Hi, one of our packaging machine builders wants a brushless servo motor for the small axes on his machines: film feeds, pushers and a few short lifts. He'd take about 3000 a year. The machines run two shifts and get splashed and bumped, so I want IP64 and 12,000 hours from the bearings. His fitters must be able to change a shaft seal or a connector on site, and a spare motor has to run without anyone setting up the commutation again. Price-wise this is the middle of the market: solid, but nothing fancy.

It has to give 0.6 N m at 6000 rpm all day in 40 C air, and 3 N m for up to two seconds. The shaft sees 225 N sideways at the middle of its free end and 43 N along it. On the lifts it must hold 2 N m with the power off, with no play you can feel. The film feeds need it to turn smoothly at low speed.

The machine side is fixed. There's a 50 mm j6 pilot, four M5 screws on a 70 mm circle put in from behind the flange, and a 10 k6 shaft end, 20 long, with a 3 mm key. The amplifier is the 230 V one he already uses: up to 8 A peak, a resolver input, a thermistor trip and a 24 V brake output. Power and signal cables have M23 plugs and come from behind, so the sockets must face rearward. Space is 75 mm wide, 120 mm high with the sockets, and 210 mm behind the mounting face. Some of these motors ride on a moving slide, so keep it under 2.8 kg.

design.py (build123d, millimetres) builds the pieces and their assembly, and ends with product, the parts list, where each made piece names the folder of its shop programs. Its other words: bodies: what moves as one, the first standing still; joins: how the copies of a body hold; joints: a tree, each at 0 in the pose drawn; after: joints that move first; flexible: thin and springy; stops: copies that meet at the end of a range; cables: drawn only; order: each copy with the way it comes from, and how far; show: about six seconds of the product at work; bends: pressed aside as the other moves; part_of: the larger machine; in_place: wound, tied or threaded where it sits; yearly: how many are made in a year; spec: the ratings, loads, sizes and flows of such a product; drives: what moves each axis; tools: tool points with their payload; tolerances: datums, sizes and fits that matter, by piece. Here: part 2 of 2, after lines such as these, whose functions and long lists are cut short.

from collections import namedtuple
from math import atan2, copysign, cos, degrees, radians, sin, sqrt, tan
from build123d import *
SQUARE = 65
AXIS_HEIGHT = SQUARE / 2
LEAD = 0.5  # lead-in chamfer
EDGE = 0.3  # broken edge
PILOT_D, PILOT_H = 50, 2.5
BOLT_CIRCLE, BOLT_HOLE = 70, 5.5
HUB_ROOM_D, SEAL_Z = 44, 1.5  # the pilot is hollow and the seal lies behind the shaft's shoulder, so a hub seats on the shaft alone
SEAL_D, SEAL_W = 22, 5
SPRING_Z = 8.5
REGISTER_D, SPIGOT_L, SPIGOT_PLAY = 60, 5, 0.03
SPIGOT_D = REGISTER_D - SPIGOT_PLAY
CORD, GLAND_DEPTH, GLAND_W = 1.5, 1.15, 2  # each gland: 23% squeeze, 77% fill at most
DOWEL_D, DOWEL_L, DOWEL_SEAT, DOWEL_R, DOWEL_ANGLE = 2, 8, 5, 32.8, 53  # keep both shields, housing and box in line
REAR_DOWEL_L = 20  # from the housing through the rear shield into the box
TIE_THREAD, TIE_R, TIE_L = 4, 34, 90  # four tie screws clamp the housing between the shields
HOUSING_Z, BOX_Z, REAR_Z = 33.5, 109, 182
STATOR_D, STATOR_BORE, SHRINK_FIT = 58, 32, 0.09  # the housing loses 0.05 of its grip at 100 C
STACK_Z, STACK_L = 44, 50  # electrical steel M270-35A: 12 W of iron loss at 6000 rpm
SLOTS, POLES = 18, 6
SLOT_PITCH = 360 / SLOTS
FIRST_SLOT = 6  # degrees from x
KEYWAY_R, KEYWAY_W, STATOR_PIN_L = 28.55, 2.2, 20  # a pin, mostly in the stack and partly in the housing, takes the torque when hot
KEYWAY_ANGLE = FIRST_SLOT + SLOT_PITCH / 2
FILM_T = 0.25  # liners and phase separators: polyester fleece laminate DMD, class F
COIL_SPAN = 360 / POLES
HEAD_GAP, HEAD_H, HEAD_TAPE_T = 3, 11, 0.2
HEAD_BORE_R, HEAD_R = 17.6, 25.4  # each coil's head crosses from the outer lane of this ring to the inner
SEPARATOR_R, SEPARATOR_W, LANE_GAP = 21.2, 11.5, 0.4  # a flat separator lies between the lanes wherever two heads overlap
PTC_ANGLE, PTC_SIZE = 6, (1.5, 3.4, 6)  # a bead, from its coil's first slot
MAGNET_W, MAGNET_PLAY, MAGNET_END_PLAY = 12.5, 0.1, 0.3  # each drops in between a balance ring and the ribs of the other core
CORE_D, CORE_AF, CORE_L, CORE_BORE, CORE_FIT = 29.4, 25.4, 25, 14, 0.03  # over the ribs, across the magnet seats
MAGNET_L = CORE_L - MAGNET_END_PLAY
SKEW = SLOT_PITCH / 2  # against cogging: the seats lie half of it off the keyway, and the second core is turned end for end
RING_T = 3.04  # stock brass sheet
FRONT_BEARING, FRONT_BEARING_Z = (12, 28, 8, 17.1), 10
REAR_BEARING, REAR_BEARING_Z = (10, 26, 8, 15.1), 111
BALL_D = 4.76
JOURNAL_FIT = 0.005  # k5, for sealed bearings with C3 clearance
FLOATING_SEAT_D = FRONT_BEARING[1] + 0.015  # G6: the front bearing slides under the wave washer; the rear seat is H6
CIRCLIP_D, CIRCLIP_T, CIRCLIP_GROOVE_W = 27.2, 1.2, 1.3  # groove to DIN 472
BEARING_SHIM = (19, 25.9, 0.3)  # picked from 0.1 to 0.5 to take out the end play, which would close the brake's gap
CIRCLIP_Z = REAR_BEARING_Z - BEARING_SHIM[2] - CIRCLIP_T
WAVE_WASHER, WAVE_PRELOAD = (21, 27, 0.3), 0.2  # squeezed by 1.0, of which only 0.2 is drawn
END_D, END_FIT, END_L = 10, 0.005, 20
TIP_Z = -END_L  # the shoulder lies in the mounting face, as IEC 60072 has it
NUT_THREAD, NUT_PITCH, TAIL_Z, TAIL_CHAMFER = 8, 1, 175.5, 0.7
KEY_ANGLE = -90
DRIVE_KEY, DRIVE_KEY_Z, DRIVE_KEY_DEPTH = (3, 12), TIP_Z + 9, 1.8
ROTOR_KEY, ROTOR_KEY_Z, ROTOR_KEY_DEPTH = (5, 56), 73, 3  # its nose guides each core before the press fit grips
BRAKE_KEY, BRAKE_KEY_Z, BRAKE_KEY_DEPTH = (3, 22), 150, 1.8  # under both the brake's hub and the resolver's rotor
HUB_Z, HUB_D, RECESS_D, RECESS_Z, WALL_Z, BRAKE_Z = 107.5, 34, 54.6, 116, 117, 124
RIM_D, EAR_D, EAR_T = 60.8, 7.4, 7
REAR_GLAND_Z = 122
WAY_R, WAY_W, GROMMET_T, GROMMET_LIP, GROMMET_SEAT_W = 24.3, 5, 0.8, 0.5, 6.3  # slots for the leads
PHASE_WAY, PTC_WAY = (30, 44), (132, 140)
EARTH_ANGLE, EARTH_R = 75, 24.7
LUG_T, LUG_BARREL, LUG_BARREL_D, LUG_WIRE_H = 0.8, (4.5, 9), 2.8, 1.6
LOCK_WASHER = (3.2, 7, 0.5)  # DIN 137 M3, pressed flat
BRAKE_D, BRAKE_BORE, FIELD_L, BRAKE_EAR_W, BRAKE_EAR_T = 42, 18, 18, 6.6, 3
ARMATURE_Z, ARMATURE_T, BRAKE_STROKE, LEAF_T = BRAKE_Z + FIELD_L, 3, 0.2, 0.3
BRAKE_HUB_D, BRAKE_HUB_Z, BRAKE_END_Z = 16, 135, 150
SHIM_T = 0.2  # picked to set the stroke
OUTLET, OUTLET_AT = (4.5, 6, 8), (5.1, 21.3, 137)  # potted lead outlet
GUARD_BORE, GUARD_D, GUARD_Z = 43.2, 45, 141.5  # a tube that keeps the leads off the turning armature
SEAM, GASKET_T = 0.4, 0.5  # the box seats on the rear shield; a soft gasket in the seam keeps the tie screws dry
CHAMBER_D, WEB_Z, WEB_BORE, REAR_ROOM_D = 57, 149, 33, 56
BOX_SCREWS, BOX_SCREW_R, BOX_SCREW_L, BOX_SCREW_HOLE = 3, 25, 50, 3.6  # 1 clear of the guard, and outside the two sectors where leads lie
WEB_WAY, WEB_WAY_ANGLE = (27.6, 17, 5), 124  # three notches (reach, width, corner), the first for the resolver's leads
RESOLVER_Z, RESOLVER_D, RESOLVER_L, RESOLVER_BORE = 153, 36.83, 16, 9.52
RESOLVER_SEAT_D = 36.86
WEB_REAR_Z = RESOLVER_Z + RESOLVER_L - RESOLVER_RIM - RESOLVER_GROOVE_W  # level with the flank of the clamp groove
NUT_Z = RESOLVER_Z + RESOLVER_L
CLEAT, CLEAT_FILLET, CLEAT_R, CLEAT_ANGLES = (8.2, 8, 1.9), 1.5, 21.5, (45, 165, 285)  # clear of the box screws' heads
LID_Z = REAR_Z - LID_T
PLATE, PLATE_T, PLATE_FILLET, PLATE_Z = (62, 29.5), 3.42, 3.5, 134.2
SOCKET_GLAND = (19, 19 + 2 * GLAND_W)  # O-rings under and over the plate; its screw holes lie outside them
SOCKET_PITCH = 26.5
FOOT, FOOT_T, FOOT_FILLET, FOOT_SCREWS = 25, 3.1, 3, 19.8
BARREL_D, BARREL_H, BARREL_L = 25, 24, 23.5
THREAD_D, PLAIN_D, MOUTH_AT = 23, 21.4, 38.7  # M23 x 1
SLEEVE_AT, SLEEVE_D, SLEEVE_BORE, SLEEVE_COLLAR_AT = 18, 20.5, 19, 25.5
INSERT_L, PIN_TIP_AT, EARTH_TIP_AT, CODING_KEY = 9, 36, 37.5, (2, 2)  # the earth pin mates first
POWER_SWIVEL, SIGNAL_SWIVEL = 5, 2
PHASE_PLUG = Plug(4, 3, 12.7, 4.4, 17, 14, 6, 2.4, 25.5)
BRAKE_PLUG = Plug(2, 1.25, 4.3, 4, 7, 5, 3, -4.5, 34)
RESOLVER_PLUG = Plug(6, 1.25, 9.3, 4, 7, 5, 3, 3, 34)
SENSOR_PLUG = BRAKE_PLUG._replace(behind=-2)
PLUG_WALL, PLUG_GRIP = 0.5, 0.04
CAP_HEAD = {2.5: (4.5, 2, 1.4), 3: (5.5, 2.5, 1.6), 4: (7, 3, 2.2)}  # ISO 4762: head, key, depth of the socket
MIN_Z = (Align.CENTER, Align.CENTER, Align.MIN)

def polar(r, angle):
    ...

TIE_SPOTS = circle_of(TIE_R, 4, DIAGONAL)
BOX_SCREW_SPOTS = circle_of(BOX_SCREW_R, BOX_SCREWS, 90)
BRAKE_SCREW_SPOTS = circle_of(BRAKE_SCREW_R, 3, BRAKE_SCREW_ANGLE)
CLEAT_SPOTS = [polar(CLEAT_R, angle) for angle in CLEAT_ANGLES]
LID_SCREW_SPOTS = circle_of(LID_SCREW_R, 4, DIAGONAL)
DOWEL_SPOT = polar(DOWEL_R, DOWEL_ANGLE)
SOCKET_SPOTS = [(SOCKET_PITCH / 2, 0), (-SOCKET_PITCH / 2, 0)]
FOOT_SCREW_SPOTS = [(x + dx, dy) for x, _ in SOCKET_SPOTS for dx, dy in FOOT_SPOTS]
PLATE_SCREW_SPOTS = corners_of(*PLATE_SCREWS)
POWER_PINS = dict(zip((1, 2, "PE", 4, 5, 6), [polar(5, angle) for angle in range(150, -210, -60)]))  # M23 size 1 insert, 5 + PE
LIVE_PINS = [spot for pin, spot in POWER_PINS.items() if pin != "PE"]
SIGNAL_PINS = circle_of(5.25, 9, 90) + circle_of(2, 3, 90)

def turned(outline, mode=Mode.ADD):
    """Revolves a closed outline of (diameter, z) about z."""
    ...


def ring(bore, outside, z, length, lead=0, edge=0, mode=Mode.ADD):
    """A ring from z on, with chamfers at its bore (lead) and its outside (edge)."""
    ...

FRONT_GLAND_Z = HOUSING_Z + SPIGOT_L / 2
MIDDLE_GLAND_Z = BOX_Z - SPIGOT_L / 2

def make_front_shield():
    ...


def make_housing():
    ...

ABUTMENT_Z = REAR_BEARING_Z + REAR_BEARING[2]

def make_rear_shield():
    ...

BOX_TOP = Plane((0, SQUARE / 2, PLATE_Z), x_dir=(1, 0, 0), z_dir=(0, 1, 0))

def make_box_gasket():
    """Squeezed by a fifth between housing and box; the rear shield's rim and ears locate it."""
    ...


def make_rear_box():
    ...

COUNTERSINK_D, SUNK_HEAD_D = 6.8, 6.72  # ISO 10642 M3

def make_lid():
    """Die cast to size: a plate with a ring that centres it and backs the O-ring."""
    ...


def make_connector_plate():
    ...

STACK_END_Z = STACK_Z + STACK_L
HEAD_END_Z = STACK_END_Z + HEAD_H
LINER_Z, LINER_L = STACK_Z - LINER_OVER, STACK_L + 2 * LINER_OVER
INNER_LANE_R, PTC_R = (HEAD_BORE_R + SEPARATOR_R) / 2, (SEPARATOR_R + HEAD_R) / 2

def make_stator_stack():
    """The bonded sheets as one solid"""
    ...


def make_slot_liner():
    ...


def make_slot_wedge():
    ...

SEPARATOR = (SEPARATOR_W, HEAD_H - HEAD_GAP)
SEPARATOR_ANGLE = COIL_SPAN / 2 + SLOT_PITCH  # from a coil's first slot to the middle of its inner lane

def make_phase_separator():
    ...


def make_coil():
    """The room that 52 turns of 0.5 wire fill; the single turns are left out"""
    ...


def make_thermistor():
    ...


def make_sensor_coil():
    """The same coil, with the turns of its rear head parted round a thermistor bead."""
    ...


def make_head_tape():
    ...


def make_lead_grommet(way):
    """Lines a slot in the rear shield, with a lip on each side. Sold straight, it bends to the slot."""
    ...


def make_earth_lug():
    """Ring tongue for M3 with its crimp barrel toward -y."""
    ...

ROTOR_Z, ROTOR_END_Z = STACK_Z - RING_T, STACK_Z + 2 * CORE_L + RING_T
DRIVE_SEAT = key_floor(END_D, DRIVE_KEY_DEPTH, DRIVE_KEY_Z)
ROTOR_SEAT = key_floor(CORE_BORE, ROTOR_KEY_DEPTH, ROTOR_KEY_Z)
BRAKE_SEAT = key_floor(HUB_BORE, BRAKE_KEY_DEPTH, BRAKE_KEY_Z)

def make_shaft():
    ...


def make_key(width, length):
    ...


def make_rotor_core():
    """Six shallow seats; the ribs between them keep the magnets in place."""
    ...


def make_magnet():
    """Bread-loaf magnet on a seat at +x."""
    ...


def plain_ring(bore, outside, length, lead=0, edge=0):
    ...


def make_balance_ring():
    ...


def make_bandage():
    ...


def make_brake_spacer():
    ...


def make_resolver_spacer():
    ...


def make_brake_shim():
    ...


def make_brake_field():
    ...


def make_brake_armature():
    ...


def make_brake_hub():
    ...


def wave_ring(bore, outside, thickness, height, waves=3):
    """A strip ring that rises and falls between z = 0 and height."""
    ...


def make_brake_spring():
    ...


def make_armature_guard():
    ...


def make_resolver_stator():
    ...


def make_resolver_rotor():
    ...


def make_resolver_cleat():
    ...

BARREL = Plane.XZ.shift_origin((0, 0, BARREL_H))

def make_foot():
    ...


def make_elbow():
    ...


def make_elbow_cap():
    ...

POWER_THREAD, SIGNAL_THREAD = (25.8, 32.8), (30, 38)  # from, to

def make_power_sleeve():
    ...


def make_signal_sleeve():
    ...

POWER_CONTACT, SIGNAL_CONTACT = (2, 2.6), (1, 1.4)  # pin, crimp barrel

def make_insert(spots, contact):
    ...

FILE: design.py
def make_pin(contact, tip=PIN_TIP_AT):
    pin_d, barrel_d = contact
    with BuildPart() as pin:
        turned([(0, SLEEVE_AT), (barrel_d, SLEEVE_AT), (barrel_d, SLEEVE_AT + INSERT_L), (pin_d, SLEEVE_AT + INSERT_L), (pin_d, tip), (0, tip)])
        fillet(pin.edges().group_by(Axis.Z)[-1], 0.4 * pin_d)
    return pin.part


def plug_mouth(size, grip=0):
    """The socket's nose seen along the leads; a cut corner keys it."""
    with BuildSketch(mode=Mode.PRIVATE) as mouth:
        Rectangle(size.width - 2 * PLUG_WALL + grip, size.thick - 2 * PLUG_WALL + grip)
        chamfer(mouth.vertices().sort_by_distance((size.plug_l, size.plug_l))[0], 2 * PLUG_WALL)
    return mouth.sketch


def plug_body(size, z, length):
    with Locations((0, 0, z)):
        Box(size.width, size.thick, length, align=MIN_Z)


def make_lead_plug(size):
    """Crimp housing on the motor's leads, mouth up; contacts and latch are left out"""
    with BuildPart() as plug:
        plug_body(size, 0, size.plug_l)
        extrude(Plane.XY.offset(size.plug_l) * plug_mouth(size), -size.overlap, mode=Mode.SUBTRACT)
    return plug.part


def make_lead_socket(size):
    """Its mate on the receptacle's pigtail."""
    with BuildPart() as socket:
        plug_body(size, size.plug_l, size.socket_l - size.overlap)
        extrude(Plane.XY.offset(size.plug_l) * plug_mouth(size, PLUG_GRIP), -size.overlap)
    return socket.part


# ---------------------------------------------------------------- standard parts

def make_bearing_inner(bore, outside, width, land):
    with BuildPart() as inner:
        ring(bore, land, 0, width, lead=EDGE)
        with Locations((0, 0, width / 2)):
            Torus((bore + outside) / 4, BALL_D / 2 + 0.03, mode=Mode.SUBTRACT)
    return inner.part


def make_bearing_outer(bore, outside, width, land):
    """The outer ring, its seals and the ring of balls as one solid"""
    with BuildPart() as outer:
        ring(land + 0.6, outside, 0, width, edge=EDGE)
        with Locations((0, 0, width / 2)):
            Torus((bore + outside) / 4, BALL_D / 2)
    return outer.part


def make_wave_washer():
    return wave_ring(*WAVE_WASHER, FRONT_BEARING_Z - SPRING_Z + WAVE_PRELOAD)


def make_bearing_shim():
    return plain_ring(*BEARING_SHIM)


def make_earth_washer():
    return plain_ring(*LOCK_WASHER)


def make_retaining_ring():
    with BuildPart() as clip:
        with BuildSketch():
            Circle(CIRCLIP_D / 2)
            with Locations((0, 0.5)):
                Circle(CIRCLIP_D / 2 - 2.3, mode=Mode.SUBTRACT)
            with Locations(polar(11.1, 65), polar(11.1, 115)):
                Circle(1.9)
                Circle(1, mode=Mode.SUBTRACT)
            Polygon((0, 0), polar(CIRCLIP_D, 73), polar(CIRCLIP_D, 107), align=None, mode=Mode.SUBTRACT)
        extrude(amount=CIRCLIP_T)
    return clip.part


def make_shaft_seal():
    """Main lip and dust lip, with grease between them."""
    lip = FRONT_BEARING[0] - 0.2
    with BuildPart() as seal:
        turned([(lip + 0.2, 0.2), (lip + 1.2, 0), (SEAL_D, 0), (SEAL_D, SEAL_W - LEAD), (SEAL_D - LEAD, SEAL_W), (SEAL_D - 3, SEAL_W), (SEAL_D - 3, 1.5),
                (lip + 3.4, 1.5), (lip + 3.4, 4.4), (lip + 1.2, 4.4), (lip, 3.6), (lip + 1.6, 1.8), (lip + 1.2, 0.8), (lip + 0.2, 0.5)])
    return seal.part


def make_o_ring(bore, cord):
    with BuildPart() as o_ring:
        Torus((bore + cord) / 2, cord / 2)
    return o_ring.part


def shank(d, length):
    return [(0, -length), (0.76 * d, -length), (d, 0.12 * d - length)]


def hex_socket(across, top, depth):
    with BuildSketch(Plane.XY.offset(top), mode=Mode.PRIVATE) as socket:
        RegularPolygon(across / 2, 6, major_radius=False)
    extrude(socket.sketch, -depth, mode=Mode.SUBTRACT)


def make_cap_screw(d, length):
    head, key, depth = CAP_HEAD[d]
    with BuildPart() as screw:
        turned([*shank(d, length), (d, 0), (head, 0), (head, 0.9 * d), (head - 0.2 * d, d), (0, d)])
        hex_socket(key, d, depth)
    return screw.part


def make_lid_screw():
    with BuildPart() as screw:
        turned([*shank(3, 10), (3, (3 - SUNK_HEAD_D) / 2), (SUNK_HEAD_D, 0), (0, 0)])
        hex_socket(2, 0, 1.3)
    return screw.part


def make_plate_screw():
    with BuildPart() as screw:
        turned([*shank(2.5, 8), (2.5, 0), (5, 0), (5, 2.1), (0, 2.1)])
        fillet(screw.edges().group_by(Axis.Z)[-1], 1.1)
        with BuildSketch(Plane.XY.offset(2.1)):
            Rectangle(2.6, 0.6)
            Rectangle(0.6, 2.6)
        extrude(amount=-1.25, mode=Mode.SUBTRACT)
    return screw.part


def make_dowel_pin(length):
    with BuildPart() as pin:
        Cylinder(DOWEL_D / 2, length, align=MIN_Z)
        chamfer(pin.edges().filter_by(GeomType.CIRCLE), 0.2)
    return pin.part


def make_shaft_nut():
    with BuildPart() as nut:
        with BuildSketch():
            RegularPolygon(13 / 2, 6, major_radius=False)
        extrude(amount=4)
        turned([(NUT_THREAD, 0), (12.8, 0), (15.2, 0.9), (15.2, 3.1), (12.8, 4), (NUT_THREAD, 4)], Mode.INTERSECT)
    return nut.part


# ---------------------------------------------------------------- places

MOTOR = Plane((0, 0, AXIS_HEIGHT), x_dir=(0, -1, 0), z_dir=(-1, 0, 0)).location
PAD = MOTOR * BOX_TOP.location
POWER_FOOT, SIGNAL_FOOT = [PAD * Pos(x, y, PLATE_T) for x, y in SOCKET_SPOTS]
POWER_ELBOW, SIGNAL_ELBOW = POWER_FOOT * Rot(Z=POWER_SWIVEL), SIGNAL_FOOT * Rot(Z=SIGNAL_SWIVEL)
POWER, SIGNAL = POWER_ELBOW * BARREL.location, SIGNAL_ELBOW * BARREL.location
SLOT_ANGLES = [FIRST_SLOT + k * SLOT_PITCH for k in range(SLOTS)]
COIL_ANGLES = SLOT_ANGLES[::2]
SENSED_ANGLES = COIL_ANGLES[3:6]  # one coil of each phase
PLAIN_ANGLES = [angle for angle in COIL_ANGLES if angle not in SENSED_ANGLES]
HEAD_STATIONS = (STACK_Z - HEAD_H, STACK_END_Z + HEAD_GAP)
MAGNET_PLACES = [(STACK_Z + row * CORE_L + MAGNET_END_PLAY / 2, KEY_ANGLE + (0.5 - row) * SKEW + k * COIL_SPAN) for row in range(2) for k in range(POLES)]


def at(z, angle=0, r=0):
    """On the motor's axis at station z, turned by angle, then r outward."""
    return MOTOR * Pos(Z=z) * Rot(Z=angle) * Pos(X=r)


def in_stem(size, side):
    """The foot of a plug under the power (side 1) or signal (-1) receptacle."""
    return PAD * Pos(side * SOCKET_PITCH / 2, -size.behind, size.foot - SQUARE / 2)


LUG = at(BRAKE_Z, EARTH_ANGLE, EARTH_R)
UPRIGHT = Plane.YZ.location * Pos(0, SEPARATOR[1] / 2, SEPARATOR_R - FILM_T / 2)  # a separator on edge in a winding head

if __name__ == "__main__":
    liner, wedge, separator, head_tape = make_slot_liner(), make_slot_wedge(), make_phase_separator(), make_head_tape()
    coil, sensor_coil, thermistor = make_coil(), make_sensor_coil(), make_thermistor()
    core, magnet, balance_ring, cleat = make_rotor_core(), make_magnet(), make_balance_ring(), make_resolver_cleat()
    foot, elbow, elbow_cap, socket_o_ring = make_foot(), make_elbow(), make_elbow_cap(), make_o_ring(SOCKET_GLAND[0], CORD)
    power_pin, signal_pin = make_pin(POWER_CONTACT), make_pin(SIGNAL_CONTACT)
    body_o_ring, plug_o_ring = make_o_ring(57, CORD), make_o_ring(20, 2)
    tie_screw = make_cap_screw(TIE_THREAD, TIE_L)
    box_screw, brake_screw, short_screw = [make_cap_screw(3, length) for length in (BOX_SCREW_L, 8, 6)]
    foot_screw, plate_screw, lid_screw = make_cap_screw(2.5, 6), make_plate_screw(), make_lid_screw()
    assembly = Compound(children=[
        MOTOR * make_housing(),  # Housing-1
        MOTOR * make_front_shield(),  # Front shield-1
        MOTOR * make_rear_shield(),  # Rear shield-1
        MOTOR * make_rear_box(),  # Rear box-1
        MOTOR * make_lid(),  # Lid-1
        at(HOUSING_Z + DOWEL_SEAT - DOWEL_L) * Pos(DOWEL_SPOT) * make_dowel_pin(DOWEL_L),  # Dowel pin-1
        at(BOX_Z - DOWEL_SEAT) * Pos(DOWEL_SPOT) * make_dowel_pin(REAR_DOWEL_L),  # Rear dowel pin-1
        at(BOX_Z + (SEAM - GASKET_T) / 2) * make_box_gasket(),  # Box gasket-1
        *[at(z) * body_o_ring for z in (FRONT_GLAND_Z, MIDDLE_GLAND_Z, REAR_GLAND_Z)],  # Body O-ring
        at(LID_Z - GLAND_DEPTH / 2) * make_o_ring(REAR_ROOM_D, CORD),  # Lid O-ring-1
        *[at(BOX_Z + EAR_T) * Pos(spot) * tie_screw for spot in TIE_SPOTS],  # Tie screw
        *[at(WEB_REAR_Z) * Pos(spot) * box_screw for spot in BOX_SCREW_SPOTS],  # Box screw
        *[at(REAR_Z - (COUNTERSINK_D - SUNK_HEAD_D) / 2) * Pos(spot) * lid_screw for spot in LID_SCREW_SPOTS],  # Lid screw
        at(STACK_Z, FIRST_SLOT) * make_stator_stack(),  # Stator stack-1
        at(STACK_END_Z - STATOR_PIN_L, KEYWAY_ANGLE, KEYWAY_R) * make_dowel_pin(STATOR_PIN_L),  # Stator pin-1
        *[at(LINER_Z, angle) * liner for angle in SLOT_ANGLES],  # Slot liner
        *[at(LINER_Z, angle) * wedge for angle in SLOT_ANGLES],  # Slot wedge
        *[at(0, angle) * coil for angle in PLAIN_ANGLES],  # Stator coil
        *[at(0, angle) * sensor_coil for angle in SENSED_ANGLES],  # Sensor coil
        *[at(HEAD_END_Z, angle + PTC_ANGLE, PTC_R) * thermistor for angle in SENSED_ANGLES],  # Thermistor
        *[at(z, angle + SEPARATOR_ANGLE) * UPRIGHT * separator for z in HEAD_STATIONS for angle in COIL_ANGLES],  # Phase separator
        *[at(z) * head_tape for z in HEAD_STATIONS],  # Head tape
        at(WALL_Z) * make_lead_grommet(PHASE_WAY),  # Phase lead grommet-1
        at(WALL_Z) * make_lead_grommet(PTC_WAY),  # Sensor lead grommet-1
        LUG * make_earth_lug(),  # Earth lug-1
        LUG * Pos(Z=LUG_T) * make_earth_washer(),  # Earth washer-1
        LUG * Pos(Z=LUG_T + LOCK_WASHER[2]) * short_screw,  # Earth screw-1
        MOTOR * make_shaft(),  # Shaft-1
        at(STACK_Z, KEY_ANGLE) * core,  # Rotor core-1
        at(STACK_Z + 2 * CORE_L, KEY_ANGLE) * Rot(X=180) * core,  # Rotor core-2
        *[at(z, angle) * magnet for z, angle in MAGNET_PLACES],  # Rotor magnet
        *[at(z, KEY_ANGLE) * balance_ring for z in (ROTOR_Z, ROTOR_END_Z - RING_T)],  # Balance ring
        at(ROTOR_Z + LEAD) * make_bandage(),  # Bandage-1
        MOTOR * DRIVE_SEAT.location * make_key(*DRIVE_KEY),  # Drive key-1
        MOTOR * ROTOR_SEAT.location * make_key(*ROTOR_KEY),  # Rotor key-1
        MOTOR * BRAKE_SEAT.location * make_key(*BRAKE_KEY),  # Brake key-1
        at(SEAL_Z) * make_shaft_seal(),  # Shaft seal-1
        at(SPRING_Z) * make_wave_washer(),  # Wave washer-1
        at(FRONT_BEARING_Z) * make_bearing_inner(*FRONT_BEARING),  # Front bearing inner-1
        at(FRONT_BEARING_Z) * make_bearing_outer(*FRONT_BEARING),  # Front bearing outer-1
        at(REAR_BEARING_Z) * make_bearing_inner(*REAR_BEARING),  # Rear bearing inner-1
        at(REAR_BEARING_Z) * make_bearing_outer(*REAR_BEARING),  # Rear bearing outer-1
        at(CIRCLIP_Z + CIRCLIP_T) * make_bearing_shim(),  # Bearing shim-1
        at(CIRCLIP_Z) * make_retaining_ring(),  # Retaining ring-1
        MOTOR * make_brake_field(),  # Brake field-1
        *[at(BRAKE_Z + BRAKE_EAR_T) * Pos(spot) * brake_screw for spot in BRAKE_SCREW_SPOTS],  # Brake screw
        at(ABUTMENT_Z) * make_brake_spacer(),  # Brake spacer-1
        at(BRAKE_HUB_Z - SHIM_T, KEY_ANGLE) * make_brake_shim(),  # Brake shim-1
        at(ARMATURE_Z) * make_brake_armature(),  # Brake armature-1
        at(ARMATURE_Z + ARMATURE_T) * make_brake_spring(),  # Brake spring-1
        MOTOR * make_brake_hub(),  # Brake hub-1
        at(GUARD_Z) * make_armature_guard(),  # Armature guard-1
        at(BRAKE_END_Z, KEY_ANGLE) * make_resolver_spacer(),  # Resolver spacer-1
        at(RESOLVER_Z, KEY_ANGLE) * make_resolver_rotor(),  # Resolver rotor-1
        at(RESOLVER_Z) * make_resolver_stator(),  # Resolver stator-1
        at(NUT_Z) * make_shaft_nut(),  # Shaft nut-1
        *[at(WEB_REAR_Z, angle, CLEAT_R) * cleat for angle in CLEAT_ANGLES],  # Resolver cleat
        *[at(WEB_REAR_Z + CLEAT[2]) * Pos(spot) * short_screw for spot in CLEAT_SPOTS],  # Cleat screw
        PAD * make_connector_plate(),  # Connector plate-1
        *[PAD * Pos(x, y, PLATE_T) * plate_screw for x, y in PLATE_SCREW_SPOTS],  # Plate screw
        *[PAD * Pos(x, y, z) * socket_o_ring for z in (-GLAND_DEPTH / 2, PLATE_T + GLAND_DEPTH / 2) for x, y in SOCKET_SPOTS],  # Socket O-ring
        *[PAD * Pos(x, y, PLATE_T + FOOT_T) * foot_screw for x, y in FOOT_SCREW_SPOTS],  # Foot screw
        in_stem(PHASE_PLUG, 1) * make_lead_plug(PHASE_PLUG),  # Phase plug-1
        in_stem(PHASE_PLUG, 1) * make_lead_socket(PHASE_PLUG),  # Phase pigtail socket-1
        in_stem(RESOLVER_PLUG, -1) * make_lead_plug(RESOLVER_PLUG),  # Resolver plug-1
        in_stem(RESOLVER_PLUG, -1) * make_lead_socket(RESOLVER_PLUG),  # Resolver pigtail socket-1
        *[place * make_lead_plug(BRAKE_PLUG) for place in (in_stem(BRAKE_PLUG, 1), in_stem(SENSOR_PLUG, -1))],  # Two-way plug
        *[place * make_lead_socket(BRAKE_PLUG) for place in (in_stem(BRAKE_PLUG, 1), in_stem(SENSOR_PLUG, -1))],  # Two-way pigtail socket
        POWER_FOOT * foot,  # Power socket foot-1
        POWER_ELBOW * elbow,  # Power socket elbow-1
        POWER_ELBOW * elbow_cap,  # Power socket cap-1
        POWER * make_power_sleeve(),  # Power socket sleeve-1
        POWER * make_insert(POWER_PINS.values(), POWER_CONTACT),  # Power socket insert-1
        *[POWER * Pos(spot) * power_pin for spot in LIVE_PINS],  # Power socket pin
        POWER * Pos(POWER_PINS["PE"]) * make_pin(POWER_CONTACT, EARTH_TIP_AT),  # Power socket earth pin-1
        POWER * Pos(Z=BARREL_L + 1) * plug_o_ring,  # Power socket ring-1
        SIGNAL_FOOT * foot,  # Signal socket foot-1
        SIGNAL_ELBOW * elbow,  # Signal socket elbow-1
        SIGNAL_ELBOW * elbow_cap,  # Signal socket cap-1
        SIGNAL * make_signal_sleeve(),  # Signal socket sleeve-1
        SIGNAL * make_insert(SIGNAL_PINS, SIGNAL_CONTACT),  # Signal socket insert-1
        *[SIGNAL * Pos(spot) * signal_pin for spot in SIGNAL_PINS],  # Signal socket pin
        SIGNAL * Pos(Z=BARREL_L + 1) * plug_o_ring,  # Signal socket ring-1
    ])


# ---------------------------------------------------------------- leads; a way is a list of (point, direction) in the motor's frame

FORWARD, UP, DOWN = (0, 0, -1), (0, 1, 0), (0, -1, 0)
POWER_LEAD_D, SIGNAL_LEAD_D, LINK_D = 1.4, 0.8, 1.2
POWER_BEND, SIGNAL_BEND = 4.3, 2.5
LOOP_ANGLE = 12  # the service loops on the brake turn back so far above the horizontal
PHASE_LANES, EARTH_LANE, THIN_LANES = (22, 23.5, 25), 26.5, (23.6, 24.6)  # radii at which the leads lie
RESOLVER_LANES = [23 + k * SIGNAL_LEAD_D for k in range(RESOLVER_PLUG.ways)]
PHASE_STARTS = (20, 48, 84)  # where each phase lead is crimped to its first coil, sleeved and tied onto the head


def quarter(start, heading, toward, radius):
    """A quarter circle from start that turns from heading to toward."""
    start, a, b = Vector(start), Vector(heading), Vector(toward)
    return [(start + a * radius * sin(t) + b * radius * (1 - cos(t)), a * cos(t) + b * sin(t)) for t in map(radians, (0, 45, 90))]


def round_motor(r, angle, z, turning=0, rearward=0):
    """A point at a radius and an angle, heading round the axis and along it."""
    return Vector(*polar(r, angle), z), Vector(*polar(turning, angle + 90), rearward)


def terminal(size, side, way):
    """Where a lead enters the foot of a plug; the ways count outward."""
    return Vector(side * (SOCKET_PITCH / 2 + (way - (size.ways - 1) / 2) * size.pitch), size.foot, PLATE_Z + size.behind)


def service_loop(r, z, end, bend):
    """Turns back at the motor's side, returns round the brake and rises into a plug: slack to lift the plug out by 25 or more."""
    side, turn = copysign(1, end.X), abs(end.Z - z) / 2
    along = copysign(1, end.Z - z)
    centre_x = abs(end.X) + bend
    centre_y = sqrt((r + bend) ** 2 - centre_x ** 2)
    leave = degrees(atan2(centre_y, centre_x))
    way = [round_motor(r, LOOP_ANGLE - degrees(turn * sin(t) / r), z + along * turn * (1 - cos(t)), -cos(t), along * sin(t))
           for t in map(radians, range(0, 181, 45))]
    way += [round_motor(r, leave, end.Z, 1), (Vector(abs(end.X), centre_y, end.Z), Vector(UP))]
    return [(Vector(side * p.X, p.Y, p.Z), Vector(side * v.X, v.Y, v.Z)) for p, v in way] + [(end, UP)]


def through_shield(r, angle, lane, z, turning, bend):
    """Through a grommet, and round into a lane on the brake."""
    return [round_motor(r, angle, WALL_Z - GROMMET_T, 0, 1), round_motor(r, angle, z - bend - 0.5, 0, 1),
            round_motor(lane, angle + turning * degrees((bend + 0.5) / lane), z, turning)]


def phase_lead(phase):
    lane, end = PHASE_LANES[phase], terminal(PHASE_PLUG, 1, phase)
    z, start = end.Z - 2 * POWER_BEND, PHASE_STARTS[phase]
    angle = PHASE_WAY[0] + phase * (PHASE_WAY[1] - PHASE_WAY[0]) / 2
    on_head = round_motor(HEAD_R - 1, start, HEAD_END_Z + POWER_LEAD_D / 2, copysign(1, angle - start), 0.6)
    return [on_head, *through_shield(WAY_R + (lane - WAY_R) / 3, angle, lane, z, -1, POWER_BEND), *service_loop(lane, z, end, POWER_BEND)]


def earth_lead():
    lug, end = Plane(MOTOR.inverse() * LUG), terminal(PHASE_PLUG, 1, 3)
    z = end.Z - 2 * POWER_BEND
    return [(lug.from_local_coords((0, -LUG_BARREL[1], LUG_WIRE_H)), -lug.y_dir), round_motor(EARTH_LANE, PHASE_WAY[0], z, -1),
            *service_loop(EARTH_LANE, z, end, POWER_BEND)]


def brake_lead(way):
    lane, end = THIN_LANES[way], terminal(BRAKE_PLUG, 1, way)
    x, z = OUTLET_AT[0] + OUTLET[0] / 2, end.Z + 2 * SIGNAL_BEND
    return [round_motor(lane, degrees(atan2(sqrt(lane ** 2 - x ** 2), x)), z, -1), *service_loop(lane, z, end, SIGNAL_BEND)]


def bead_end(bead, side):
    """One of the two wires that leave a thermistor bead."""
    return SENSED_ANGLES[bead] + PTC_ANGLE + 2 * side


def over_head(start, end):
    """Rises from a bead and runs over the coil links toward another angle."""
    turning, z = copysign(1, end - start), HEAD_END_Z + SIGNAL_BEND
    return [round_motor(PTC_R, start, HEAD_END_Z, 0, 1), round_motor(PTC_R, start + turning * degrees(SIGNAL_BEND / PTC_R), z, turning)]


def bead_link(bead):
    start, end = bead_end(bead, 1), bead_end(bead + 1, -1)
    return over_head(start, end) + [(p, -v) for p, v in over_head(end, start)[::-1]]


def thermistor_lead(way):
    lane, end = THIN_LANES[way], terminal(SENSOR_PLUG, -1, way)
    z, start = end.Z - 2 * SIGNAL_BEND, bead_end(2 * way, 2 * way - 1)
    lead = [round_motor(PTC_R, start, HEAD_END_Z, 0, 1)]
    if way:  # from the farthest bead
        lead += [round_motor(PTC_R, angle, HEAD_END_Z + 2 * SIGNAL_BEND, -1) for angle in (start - 12, (start + PTC_WAY[1]) / 2, PTC_WAY[1] + 14)]
    return lead + through_shield(lane, PTC_WAY[way], lane, z, 1, SIGNAL_BEND) + service_loop(lane, z, end, SIGNAL_BEND)


def resolver_lead(way):
    """Out of the stator's side and forward through the notch, which lets the stator turn 20 degrees each way."""
    lane, end = RESOLVER_LANES[way], terminal(RESOLVER_PLUG, -1, way)
    radius, z = lane - RESOLVER_D / 2, end.Z + 3 * SIGNAL_BEND
    start = (*polar(RESOLVER_D / 2, WEB_WAY_ANGLE), RESOLVER_Z + 1.5 + radius)
    return [*quarter(start, (*polar(1, WEB_WAY_ANGLE), 0), FORWARD, radius), round_motor(lane, WEB_WAY_ANGLE, z + SIGNAL_BEND, 0, -1),
            round_motor(lane, WEB_WAY_ANGLE + degrees(SIGNAL_BEND / lane), z, 1), *service_loop(lane, z, end, SIGNAL_BEND)]


def pigtail(barrel, pin, size, side, way):
    """From a pin's crimp barrel round the elbow and down into a socket."""
    frame = Plane(MOTOR.inverse() * barrel)
    start, end = frame.from_local_coords((*pin, SLEEVE_AT)), terminal(size, side, way) + Vector(UP) * (size.plug_l + size.socket_l - size.overlap)
    bend = POWER_BEND if size is PHASE_PLUG else SIGNAL_BEND
    corner = quarter(Vector(end.X, start.Y, end.Z) + frame.z_dir * bend, -frame.z_dir, DOWN, bend)
    between_phases = [((side * SOCKET_PITCH / 2, start.Y, PLATE_Z + PHASE_PLUG.behind + 1), FORWARD)] if size is BRAKE_PLUG else []
    return [(start, -frame.z_dir), *between_phases, *corner, (end, DOWN)]


def coil_link(start, end, end_r):
    """Winding wire in a glass sleeve, laid over the rear head from the inner lane at one angle to end_r at another."""
    start_r, steps = INNER_LANE_R, 6
    points = [Vector(*polar(start_r + (end_r - start_r) * k / steps, start + (end - start) * k / steps), HEAD_END_Z + LINK_D / 2) for k in range(steps + 1)]
    return [(p, points[min(k + 1, steps)] - points[max(k - 1, 0)]) for k, p in enumerate(points)]


def cable(d, finish, way):
    frame = Plane(MOTOR)
    return {"d": d, "finish": finish,
            "through": [["frame", list(frame.from_local_coords(Vector(p))), list(frame.from_local_coords(Vector(v).normalized()) - frame.origin)] for p, v in way]}


# ---------------------------------------------------------------- product

def copies(name, count):
    return [f"{name}-{k + 1}" for k in range(count)]


def made(name, material, finish):
    return {name: {"folder": name.lower().replace(" ", "_"), "material": material, "finish": finish}}

def receptacle(name, bought, thread):
    """The sleeve belongs to the motor; "hosted" only says that the nut on its thread comes with the machine's cable"""
    shell = {"bought": bought, "material": "zinc", "finish": BLACK}
    return {f"{name} foot": {**shell, "grams": 12}, f"{name} elbow": {**shell, "grams": 45}, f"{name} cap": {**shell, "grams": 15},
            f"{name} sleeve": {"bought": bought, "material": "brass", "finish": "zinc steel", "grams": 15, "hosted": True,
                               "threads": [{"male": True, "d": THREAD_D, "pitch": 1, "from": [0, 0, thread[0]], "to": [0, 0, thread[1]]}]},
            f"{name} insert": {"bought": bought, "material": "PA6-GF30 V0", "finish": "#2a62b0 plastic"},
            f"{name} pin": {"bought": bought, "material": "brass", "finish": "gold"},
            f"{name} ring": {"bought": bought, "material": "rubber FKM", "finish": "black rubber"}}


def receptacle_parts(name):
    return [f"{name} {part}-1" for part in ("foot", "elbow", "cap", "sleeve", "insert", "ring")]


def receptacle_joins(name, pins):
    """One bought unit: "crimp" stands for its swivel, "press" for its own screws and latches"""
    foot, elbow, cap, sleeve, insert, _ = receptacle_parts(name)
    return [[elbow, foot, "crimp"], [cap, elbow, "press"], [sleeve, elbow, "press"], [insert, sleeve, "press"], *[[pin, insert, "press"] for pin in pins]]


def wired_receptacle(name, pins, barrel):
    """On the bench: the pins are crimped onto the pigtails and latched in the insert, which goes in at the mouth; the cap closes the elbow."""
    foot, elbow, cap, sleeve, insert, seal = receptacle_parts(name)
    mouth = Plane(barrel).z_dir
    return {"group": name, "steps": [
        {"put": [elbow]},
        put(foot, BELOW, 10),
        put(sleeve, list(mouth), 10),
        put(seal, list(mouth), 20),
        {"group": f"{name} contacts", "steps": [{"put": [insert]}, put(pins, list(-mouth), 22)]},
        put(f"@{name} contacts", list(mouth), 25),
        put(cap, ABOVE, 20)]}


def plug_pair(name, bought, grams):
    housing = {"material": "PA6 V0", "finish": "white plastic", "grams": grams}
    return {f"{name} plug": {"bought": f"keyed crimp plug, {bought}", **housing}, f"{name} pigtail socket": {"bought": f"keyed crimp socket, {bought}", **housing}}


def fit(d, z, size, **more):
    """The tolerance of a diameter on the motor's axis, on the size as drawn."""
    return {"at": [0, 0, z], "d": d, "size": size, **more}


def spigot_fits(*stations):
    return [fit(SPIGOT_D, z, "js7") for z in stations]


def put(names, way, travel):
    return {"put": [names] if isinstance(names, str) else names, "from": way, "travel": travel}


def outward(angle, length=1):
    x, y = polar(length, angle)
    return [0, -x, y]


BLACK = "#1b1b1d paint"
FRONT, REAR, ABOVE, BELOW = [1, 0, 0], [-1, 0, 0], [0, 0, 1], [0, 0, -1]
LINERS, WEDGES, SEPARATORS = copies("Slot liner", SLOTS), copies("Slot wedge", SLOTS), copies("Phase separator", SLOTS)
PLAIN_COILS, SENSOR_COILS, BEADS = copies("Stator coil", len(PLAIN_ANGLES)), copies("Sensor coil", 3), copies("Thermistor", 3)
COILS = [name for _, name in sorted(zip(PLAIN_ANGLES + SENSED_ANGLES, PLAIN_COILS + SENSOR_COILS))]
COIL_IN_SLOT = [COILS[(k - 3 * (k % 2)) // 2] for k in range(SLOTS)]
MAGNETS, HEAD_TAPES = copies("Rotor magnet", 2 * POLES), copies("Head tape", 2)
POWER_CONTACTS, SIGNAL_CONTACTS = [*copies("Power socket pin", len(LIVE_PINS)), "Power socket earth pin-1"], copies("Signal socket pin", len(SIGNAL_PINS))
PLUGS = ["Phase plug-1", "Resolver plug-1", *copies("Two-way plug", 2)]
PIGTAIL_SOCKETS = [plug.replace("plug", "pigtail socket") for plug in PLUGS]
PRESSED_ON_SHAFT = ["Balance ring-1", "Rotor core-1", "Rotor core-2", "Balance ring-2"]
KEYS = ["Drive key-1", "Rotor key-1", "Brake key-1"]
LEAD_GROMMETS = ["Phase lead grommet-1", "Sensor lead grommet-1"]
LOCKED_SCREWS = [("Tie screw", 4, "Front shield-1"), ("Box screw", BOX_SCREWS, "Rear shield-1"), ("Brake screw", 3, "Rear shield-1"), ("Cleat screw", 3, "Rear box-1"),
                 ("Lid screw", 4, "Rear box-1"), ("Plate screw", 4, "Rear box-1"), ("Foot screw", 8, "Connector plate-1"), ("Shaft nut", 1, "Shaft-1")]
BRAKE = "permanent-magnet holding brake 42 mm, 24 V 9 W, 2.5 N m"
RESOLVER = "frameless brushless resolver size 15 with keyway, 7 V 10 kHz, one speed"
POWER_SOCKET = "M23 angled power socket, panel connector with 5 pins + PE, 28 A"
COIL_WIRE = {"bought": "enamelled copper wire 0.5, class F, 52 turns of the motor winding", "material": "copper", "finish": "copper", "grams": 16}
PHASE_COLOURS, BRAKE_COLOURS = ("grey", "brown", "black"), ("blue", "red")
RESOLVER_COLOURS, RESOLVER_PINS = ("blue", "yellow", "grey", "orange", "black", "red"), (6, 5, 11, 10, 4, 3)
RATED_TORQUE, PEAK_TORQUE, RPM = 0.6, 3, 6000
RADIAL_LOAD, AXIAL_LOAD = 225, 43
LOAD_POINT = [END_L / 2, 0, AXIS_HEIGHT]
LAND = (GLAND_W + LEAD) / 2  # from the middle of an O-ring groove to the spigot beside it

product = {
    "name": "Brushless servo motor with brake and resolver",
    "yearly": 3000,
    "part_of": "production machine with its servo amplifier and cables",
    "pieces": {
        **made("Front shield", "aluminium A356", BLACK),
        **made("Housing", "aluminium 6063-T6", BLACK),
        **made("Rear shield", "aluminium A356", "aluminium"),
        **made("Rear box", "aluminium 6063-T6", BLACK),
        **made("Lid", "aluminium A380", BLACK),
        **made("Connector plate", "mild steel S235", BLACK),
        **made("Armature guard", "aluminium 6061-T6", "aluminium"),
        **made("Box gasket", "silicone", "black rubber"),  # 40 Shore A
        # The polyester of these three is of class F (155 C); liners and separators are the laminate DMD (fleece, film, fleece)
        **made("Slot liner", "PET", "white plastic"),
        **made("Slot wedge", "PET", "white plastic"),
        **made("Phase separator", "PET", "white plastic"),
        **made("Shaft", "steel C45", "steel"),
        **made("Rotor core", "sintered steel", "steel"),  # soft magnetic iron powder
        **made("Balance ring", "brass C260", "brass"),
        **made("Brake spacer", "stainless steel 303", "stainless steel"),
        **made("Resolver spacer", "stainless steel 303", "stainless steel"),
        **made("Resolver cleat", "stainless steel 304", "stainless steel"),
        # A lamination works stamps, anneals and bonds the stack, as it does for any small motor maker, and holds its outside within 0.01
        "Stator stack": {"bought": "bonded lamination stack 58 x 32 x 50, 18 slots, insulated electrical steel M270-35A", "finish": "steel", "grams": 450},
        # Only the wire of the coils and the tapes are bought; all are wound in place
        "Stator coil": COIL_WIRE,
        "Sensor coil": COIL_WIRE,
        "Head tape": {"bought": "glass fibre binding tape 8 x 0.2, class F", "finish": "#c9c08a plastic", "grams": 0.4},
        "Rotor magnet": {"bought": f"motor magnet NdFeB N38SH, bread loaf 12.5 x 2.7 x {MAGNET_L}", "finish": "nickel", "grams": 5.3},
        "Bandage": {"bought": "glass fibre tape with epoxy", "finish": "#c9c08a plastic", "grams": 2},
        "Thermistor": {"bought": "triple PTC thermistor 130 C, DIN 44082, sleeved bead", "finish": "blue plastic", "grams": 0.1},  # trips 25 K under class F
        "Phase lead grommet": {"bought": "oval cable grommet 5 x 11", "material": "silicone", "finish": "#b5482e rubber"},
        "Sensor lead grommet": {"bought": "oval cable grommet 5 x 8", "material": "silicone", "finish": "#b5482e rubber"},
        "Dowel pin": {"bought": "ISO2338 2x8"},
        "Rear dowel pin": {"bought": f"ISO2338 {DOWEL_D}x{REAR_DOWEL_L}"},
        "Stator pin": {"bought": f"ISO2338 {DOWEL_D}x{STATOR_PIN_L}"},
        "Earth washer": {"bought": "DIN137 M3"},
        "Earth lug": {"bought": "ring terminal M3, 0.5 to 1 mm2", "material": "copper", "finish": "tin"},
        "Front bearing inner": {"bought": "BEARING 6001-2RSL C3", "finish": "steel", "grams": 6},
        "Front bearing outer": {"bought": "BEARING 6001-2RSL C3", "finish": "steel", "grams": 15},
        "Rear bearing inner": {"bought": "BEARING 6000-2RSL C3", "finish": "steel", "grams": 5},
        "Rear bearing outer": {"bought": "BEARING 6000-2RSL C3", "finish": "steel", "grams": 14},
        "Wave washer": {"bought": "wave spring washer for a 28 mm bearing, 2.5 high when free, 50 N at 1.5", "material": "spring steel", "finish": "blackened steel", "flexible": True},
        "Retaining ring": {"bought": "retaining ring (circlip) DIN 472 26 x 1.2", "material": "spring steel", "finish": "blackened steel", "flexible": True},
        "Shaft seal": {"bought": "rotary shaft lip seal DIN 3760 AS 12 x 22 x 5, with dust lip, packed with grease", "material": "rubber FKM", "finish": "#5a3a2a rubber"},
        "Body O-ring": {"bought": "ORING 57x1.5", "material": "rubber FKM"},
        "Lid O-ring": {"bought": "ORING 56x1.5", "material": "rubber FKM"},
        "Socket O-ring": {"bought": "ORING 19x1.5", "material": "rubber FKM"},
        "Drive key": {"bought": "parallel key DIN 6885 A 3 x 3 x 12", "material": "steel C45", "finish": "steel"},
        "Rotor key": {"bought": "parallel key DIN 6885 A 5 x 5 x 56", "material": "steel C45", "finish": "steel"},
        "Brake key": {"bought": "parallel key DIN 6885 A 3 x 3 x 22", "material": "steel C45", "finish": "steel"},
        "Brake shim": {"bought": "arbor shim washer with keyway 10 x 16 x 0.2", "material": "spring steel", "finish": "steel"},
        "Bearing shim": {"bought": "shim washer DIN 988 19 x 26 x 0.3", "material": "spring steel", "finish": "steel"},
        "Brake field": {"bought": BRAKE, "finish": "zinc steel", "grams": 135},
        "Brake armature": {"bought": BRAKE, "finish": "blackened steel", "grams": 27},
        "Brake spring": {"bought": BRAKE, "material": "spring steel", "finish": "steel", "grams": 1, "flexible": True},
        "Brake hub": {"bought": BRAKE, "finish": "steel", "grams": 27},
        "Resolver stator": {"bought": RESOLVER, "finish": "stainless steel", "grams": 55},
        "Resolver rotor": {"bought": RESOLVER, "finish": "steel", "grams": 25},
        **receptacle("Power socket", POWER_SOCKET, POWER_THREAD),
        "Power socket earth pin": {"bought": POWER_SOCKET, "material": "brass", "finish": "gold"},
        **receptacle("Signal socket", "M23 angled signal socket, panel connector with 12 pins, 7 A", SIGNAL_THREAD),
        **plug_pair("Phase", "4 ways, 3 mm pitch, 600 V 8.5 A, 125 C", 1),
        **plug_pair("Resolver", "6 ways, 1.25 mm pitch, 125 V 1 A, 105 C", 0.2),
        **plug_pair("Two-way", "2 ways, 1.25 mm pitch, 125 V 1 A, 105 C", 0.1),
        "Tie screw": {"bought": f"ISO4762 M{TIE_THREAD}x{TIE_L}", "finish": "blackened steel"},
        "Box screw": {"bought": f"ISO4762 M3x{BOX_SCREW_L}"},
        "Brake screw": {"bought": "ISO4762 M3x8"},
        "Cleat screw": {"bought": "ISO4762 M3x6"},
        "Earth screw": {"bought": "ISO4762 M3x6"},
        "Lid screw": {"bought": "ISO10642 M3x10", "finish": "blackened steel"},
        "Plate screw": {"bought": "ISO7045 M2.5x8", "finish": "blackened steel"},
        "Foot screw": {"bought": "ISO4762 M2.5x6", "finish": "blackened steel"},
        "Shaft nut": {"bought": f"ISO4035 M{NUT_THREAD}x{NUT_PITCH}"},
    },
    # The fits that centre rotor and resolver, grip stator and bearings when hot, and mate with the machine
    "tolerances": {
        "Front shield": {"features": [fit(PILOT_D, -PILOT_H / 2, [-0.005, 0.011]),  # 50 j6
                                      fit(FLOATING_SEAT_D, FRONT_BEARING_Z, [-0.008, 0.005]),  # 28 G6
                                      *spigot_fits(FRONT_GLAND_Z - LAND, FRONT_GLAND_Z + LAND)]},
        "Housing": {"features": [fit(STATOR_D, STACK_Z + STACK_L / 2, "JS7"), *[fit(REGISTER_D, z, "JS7") for z in (FRONT_GLAND_Z, MIDDLE_GLAND_Z)]]},
        "Rear shield": {"features": [fit(REAR_BEARING[1], REAR_BEARING_Z + LEAD, "H6"),
                                     *spigot_fits(MIDDLE_GLAND_Z - LAND, MIDDLE_GLAND_Z + LAND, REAR_GLAND_Z + LAND)]},
        "Rear box": {"features": [fit(REGISTER_D, REAR_GLAND_Z, "JS7"), fit(RESOLVER_SEAT_D, RESOLVER_Z + RESOLVER_L / 2, "JS7", position=0.02)]},
        "Shaft": {"features": [fit(END_D + END_FIT, -LEAD, [-0.004, 0.005]),  # 10 k6
                               fit(FRONT_BEARING[0] + JOURNAL_FIT, FRONT_BEARING_Z, "js5"),  # 12 k5
                               fit(REAR_BEARING[0] + JOURNAL_FIT, REAR_BEARING_Z + LEAD, [-0.004, 0.002])]},  # 10 k5
        "Rotor core": {"features": [fit(CORE_BORE, CORE_L / 2, "H6")]},
    },
    "bodies": {
        "frame": ["Housing-1"],
        "rotor": ["Shaft-1", *PRESSED_ON_SHAFT, *MAGNETS, "Bandage-1", *KEYS, "Front bearing inner-1", "Rear bearing inner-1",
                  "Brake spacer-1", "Brake shim-1", "Brake hub-1", "Brake spring-1", "Resolver spacer-1", "Resolver rotor-1", "Shaft nut-1"],
        "armature": ["Brake armature-1"],
    },
    "joins": [
        ["Stator stack-1", "Housing-1", "press"],  # the housing is shrunk on at 150 C
        *[["Stator pin-1", piece, "glue"] for piece in ("Housing-1", "Stator stack-1")],  # epoxy fills the keyway's play
        *[[piece, held, "glue"] for pieces in (LINERS, WEDGES) for piece, held in zip(pieces, COIL_IN_SLOT)],  # impregnating resin
        *[[piece, "Stator stack-1", "glue"] for piece in LINERS],
        *[[piece, coil, "glue"] for piece, coil in zip(SEPARATORS + BEADS, 2 * COILS + SENSOR_COILS)],
        *[[tape, coil, "glue"] for tape in HEAD_TAPES for coil in COILS],
        *[[piece, "Shaft-1", "press"] for piece in (*PRESSED_ON_SHAFT, "Front bearing inner-1", "Rear bearing inner-1", *KEYS)],
        *[[piece, f"Rotor core-{k // POLES + 1}", "glue"] for k, piece in enumerate(MAGNETS)],
        *[["Bandage-1", piece, "glue"] for piece in (*MAGNETS, *copies("Balance ring", 2))],
        ["Armature guard-1", "Rear box-1", "glue"],  # retaining compound; the brake's lead outlet keeps it in its seat as well
        # Here "glue" is medium thread locker, which a hand tool undoes
        *[[screw, piece, "glue"] for name, count, piece in LOCKED_SCREWS for screw in copies(name, count)],
        ["Shaft seal-1", "Front shield-1", "press"],
        *[[pin, "Housing-1", "press"] for pin in ("Dowel pin-1", "Rear dowel pin-1")],
        *[[bush, "Rear shield-1", "press"] for bush in LEAD_GROMMETS],
        ["Retaining ring-1", "Rear shield-1", "snap"],
        *receptacle_joins("Power socket", POWER_CONTACTS),
        *receptacle_joins("Signal socket", SIGNAL_CONTACTS),
        *[[socket, plug, "press"] for socket, plug in zip(PIGTAIL_SOCKETS, PLUGS)],  # the grip of their contacts and latches
    ],
    "joints": [
        {"name": "shaft", "type": "hinge", "on": "frame", "moves": "rotor", "at": [0, 0, AXIS_HEIGHT], "axis": FRONT, "after": {"brake": BRAKE_STROKE}},
        # The brake's magnets hold the armature on; at 24 V the coil cancels their field and the flat spring lifts it.
        {"name": "brake", "type": "slide", "on": "rotor", "moves": "armature", "at": [-ARMATURE_Z, 0, AXIS_HEIGHT], "axis": REAR, "range": [0, BRAKE_STROKE]},
    ],
    "stops": [{"joint": "brake", "at": 0, "between": ["Brake armature-1", "Brake field-1"]},
              {"joint": "brake", "at": BRAKE_STROKE, "between": ["Brake armature-1", "Brake spring-1"]}],
    "bends": [["Brake spring-1", "Brake armature-1"]],  # as sold, the spring is riveted to armature and hub
    "drives": [
        {"joint": "shaft", "by": ["Stator coil-1", "Rotor core-1"], "rated": RATED_TORQUE, "peak": PEAK_TORQUE, "speed": 6 * RPM, "brake": True},
    ],
    "tools": [{"on": "Shaft-1", "at": LOAD_POINT, "payload_kg": round(RADIAL_LOAD / 9.81)}],
    # The amplifier stands in its own cabinet; its stop circuit cuts the phases and the brake rail, and the brake then holds.
    # The fuses, the brake's surge suppressor and the current limit (6.5 A for 2 s, then 1.7 A) are in the amplifier, which the thermistors trip.
    # Metal joint faces are masked for painting, so shields, housing, box, lid, plate and feet meet bare and share the earth.
    # Rail                 source, voltage, current                  load                   leads
    # U, V, W              power stage, 230 V, 1.7 A, 6.5 A peak     three coils a phase    power pins 1, 2, 6; phase plug; 0.5 mm2
    # Protective earth     cabinet's earth bar                       lug on rear shield     power pin PE, bonded to the shell; phase plug; 0.5 mm2
    # Brake + and -        brake output, 24 V DC, 0.38 A             brake coil, 64 ohm     power pins 4, 5; two-way plug; 0.14 mm2
    # Resolver reference   feedback port, 7 V 10 kHz, 50 mA          rotary transformer     signal pins 11, 12; resolver plug; 0.14 mm2
    # Sine, cosine         resolver, 3.5 V                           feedback inputs        signal pins 4, 5 and 6, 7; resolver plug; 0.14 mm2
    # Thermistors          temperature input, 2.5 V, 2 mA            a bead in each phase   signal pins 2, 3; two-way plug; 0.14 mm2
    "cables": [
        *[cable(POWER_LEAD_D, f"{colour} plastic", way) for k, (pin, colour) in enumerate(zip((6, 1, 2), PHASE_COLOURS))
          for way in (pigtail(POWER, POWER_PINS[pin], PHASE_PLUG, 1, k), phase_lead(k))],
        *[cable(POWER_LEAD_D, "green plastic", way) for way in (pigtail(POWER, POWER_PINS["PE"], PHASE_PLUG, 1, 3), earth_lead())],
        *[cable(SIGNAL_LEAD_D, f"{colour} plastic", way) for k, (pin, colour) in enumerate(zip((5, 4), BRAKE_COLOURS))
          for way in (pigtail(POWER, POWER_PINS[pin], BRAKE_PLUG, 1, k), brake_lead(k))],
        *[cable(SIGNAL_LEAD_D, f"{colour} plastic", way) for k, (pin, colour) in enumerate(zip(RESOLVER_PINS, RESOLVER_COLOURS))
          for way in (pigtail(SIGNAL, SIGNAL_PINS[pin], RESOLVER_PLUG, -1, k), resolver_lead(k))],
        *[cable(SIGNAL_LEAD_D, "white plastic", way) for k in range(2) for way in (pigtail(SIGNAL, SIGNAL_PINS[k + 1], SENSOR_PLUG, -1, k), thermistor_lead(k))],
        *[cable(SIGNAL_LEAD_D, "white plastic", bead_link(k)) for k in range(2)],
        # Coils in series, then the star point, which is crimped; all in class F glass sleeving
        *[cable(LINK_D, "yellow plastic", coil_link(a + COIL_SPAN, b - 2, PTC_R)) for a, b in zip(COIL_ANGLES, COIL_ANGLES[3:])],
        *[cable(LINK_D, "yellow plastic", coil_link(a + COIL_SPAN + 1, b + COIL_SPAN - 1, INNER_LANE_R)) for a, b in zip(COIL_ANGLES[6:], COIL_ANGLES[7:])],
    ],
    "order": [
        {"put": ["Housing-1"]},
        put("Dowel pin-1", FRONT, 10),
        put("Rear dowel pin-1", REAR, 10),
        {"group": "stator", "steps": [
            {"put": ["Stator stack-1"]},
            put(LINERS, REAR, 55),
            put(WEDGES, REAR, 58),  # the inserter pushes each wedge in together with its coil
            {"put": COILS, "in_place": "wound"},
            put(SEPARATORS[:len(COILS)], FRONT, 10),
            put(SEPARATORS[len(COILS):], REAR, 10),
            put(BEADS, REAR, 10),
            {"put": HEAD_TAPES, "in_place": "wound"}]},  # then surge tested and impregnated
        put("@stator", REAR, 79),
        put("Stator pin-1", REAR, 40),
        {"group": "front end", "steps": [
            {"put": ["Front shield-1"]},
            put("Wave washer-1", REAR, 40),
            put("Body O-ring-1", REAR, 10)]},
        put("@front end", FRONT, 20),
        {"group": "rotor", "steps": [
            {"put": ["Shaft-1"]},
            put("Rotor key-1", BELOW, 10),
            *[put(piece, REAR, 140) for piece in PRESSED_ON_SHAFT],
            *[put(piece, outward(angle), 10) for piece, (_, angle) in zip(MAGNETS, MAGNET_PLACES)],
            {"put": ["Bandage-1"], "in_place": "wound"},  # cured, then the rotor is balanced to G2.5 by drilling the two rings
            put(["Front bearing inner-1", "Front bearing outer-1"], FRONT, 40)]},
        put("@rotor", REAR, 140),
        # The rear end is pressed on by its bearing's inner ring, while the leads are fed through the grommets.
        {"group": "rear end", "steps": [
            {"put": ["Rear shield-1"]},
            put(["Rear bearing inner-1", "Rear bearing outer-1"], FRONT, 20),
            put("Bearing shim-1", FRONT, 10),
            put("Retaining ring-1", FRONT, 10),
            put(LEAD_GROMMETS, FRONT, 25),
            put("Body O-ring-2", FRONT, 10),
            put("Body O-ring-3", REAR, 10)]},
        put("@rear end", REAR, 80),
        put(copies("Tie screw", 4), REAR, TIE_L + 5),
        put("Earth lug-1", REAR, 10),
        put("Earth washer-1", REAR, 10),
        put("Earth screw-1", REAR, 15),
        put("Brake spacer-1", REAR, 65),
        put("Brake key-1", BELOW, 10),
        put("Brake shim-1", REAR, 50),
        put(["Brake field-1", "Brake armature-1", "Brake spring-1", "Brake hub-1"], REAR, 60),
        put(copies("Brake screw", 3), REAR, 35),
        put("Resolver spacer-1", REAR, 35),
        put("Resolver rotor-1", REAR, 30),
        put("Shaft nut-1", REAR, 15),  # the brake's gap is gauged now, clamped and in the open; another shim slips over the key
        put("Box gasket-1", REAR, 70),
        {"group": "box", "steps": [
            {"put": ["Rear box-1"]},
            put("Armature guard-1", FRONT, 45)]},
        put("@box", REAR, 75),  # the plugs lie flat on the brake, each under its hole
        put(copies("Box screw", BOX_SCREWS), REAR, 70),
        put("Resolver stator-1", REAR, 30),  # its plug goes ahead through the notch
        *[{"put": [f"Resolver cleat-{k + 1}"], "path": [outward(angle, 1.15), [-30, 0, 0]]} for k, angle in enumerate(CLEAT_ANGLES)],
        put(copies("Cleat screw", 3), REAR, 35),  # tightened once direct current holds the rotor and the stator is turned to zero
        put(["Socket O-ring-1", "Socket O-ring-2"], ABOVE, 10),
        put("Connector plate-1", ABOVE, 10),
        put(copies("Plate screw", 4), ABOVE, 15),
        put(["Socket O-ring-3", "Socket O-ring-4"], ABOVE, 10),
        # The plugs are lifted out on their service loops, joined to the pigtails in the open, and sink back with the receptacles.
        put(PLUGS, ABOVE, 25),
        put(PIGTAIL_SOCKETS, ABOVE, 10),
        wired_receptacle("Power socket", POWER_CONTACTS, POWER),
        put("@Power socket", ABOVE, 20),
        wired_receptacle("Signal socket", SIGNAL_CONTACTS, SIGNAL),
        put("@Signal socket", ABOVE, 45),
        {"put": [f"Foot screw-{k}" for k in (1, 2, 5, 6)], "path": [[0, 0, 6.5], [15, 0, 0]]},
        put([f"Foot screw-{k}" for k in (3, 4, 7, 8)], ABOVE, 45),
        put("Lid O-ring-1", REAR, 10),
        put("Lid-1", REAR, 10),
        put(copies("Lid screw", 4), REAR, 15),
        put("Shaft seal-1", FRONT, 30),
        put("Drive key-1", BELOW, 10),
    ],
    "show": [
        {"move": {"brake": BRAKE_STROKE}, "seconds": 0.4},
        {"move": {"shaft": 180}, "seconds": 1},
        {"move": {"shaft": 90}, "seconds": 0.8},
        {"move": {"shaft": 1260}, "seconds": 3.4, "steady": True},
        {"move": {"brake": 0}, "seconds": 0.4},
    ],
    "spec": {
        "size": [REAR_Z - TIP_Z, SQUARE, None],
        "grams": 2500,
        "volts": 230, "watts": 380, "ip": 64,  # three phases from the amplifier, not mains, and the power at the shaft
        "mates": [["Front shield-1", f"PCD {BOLT_CIRCLE}"], ["Power socket sleeve-1", "M23x1"], ["Signal socket sleeve-1", "M23x1"]],
        "loads": [{"on": "Shaft-1", "newtons": RADIAL_LOAD, "way": BELOW, "at": LOAD_POINT},
                  {"on": "Shaft-1", "newtons": AXIAL_LOAD, "way": REAR, "at": [-TIP_Z, 0, AXIS_HEIGHT]},
                  {"joint": "shaft", "newton_metres": PEAK_TORQUE}],
    },
}
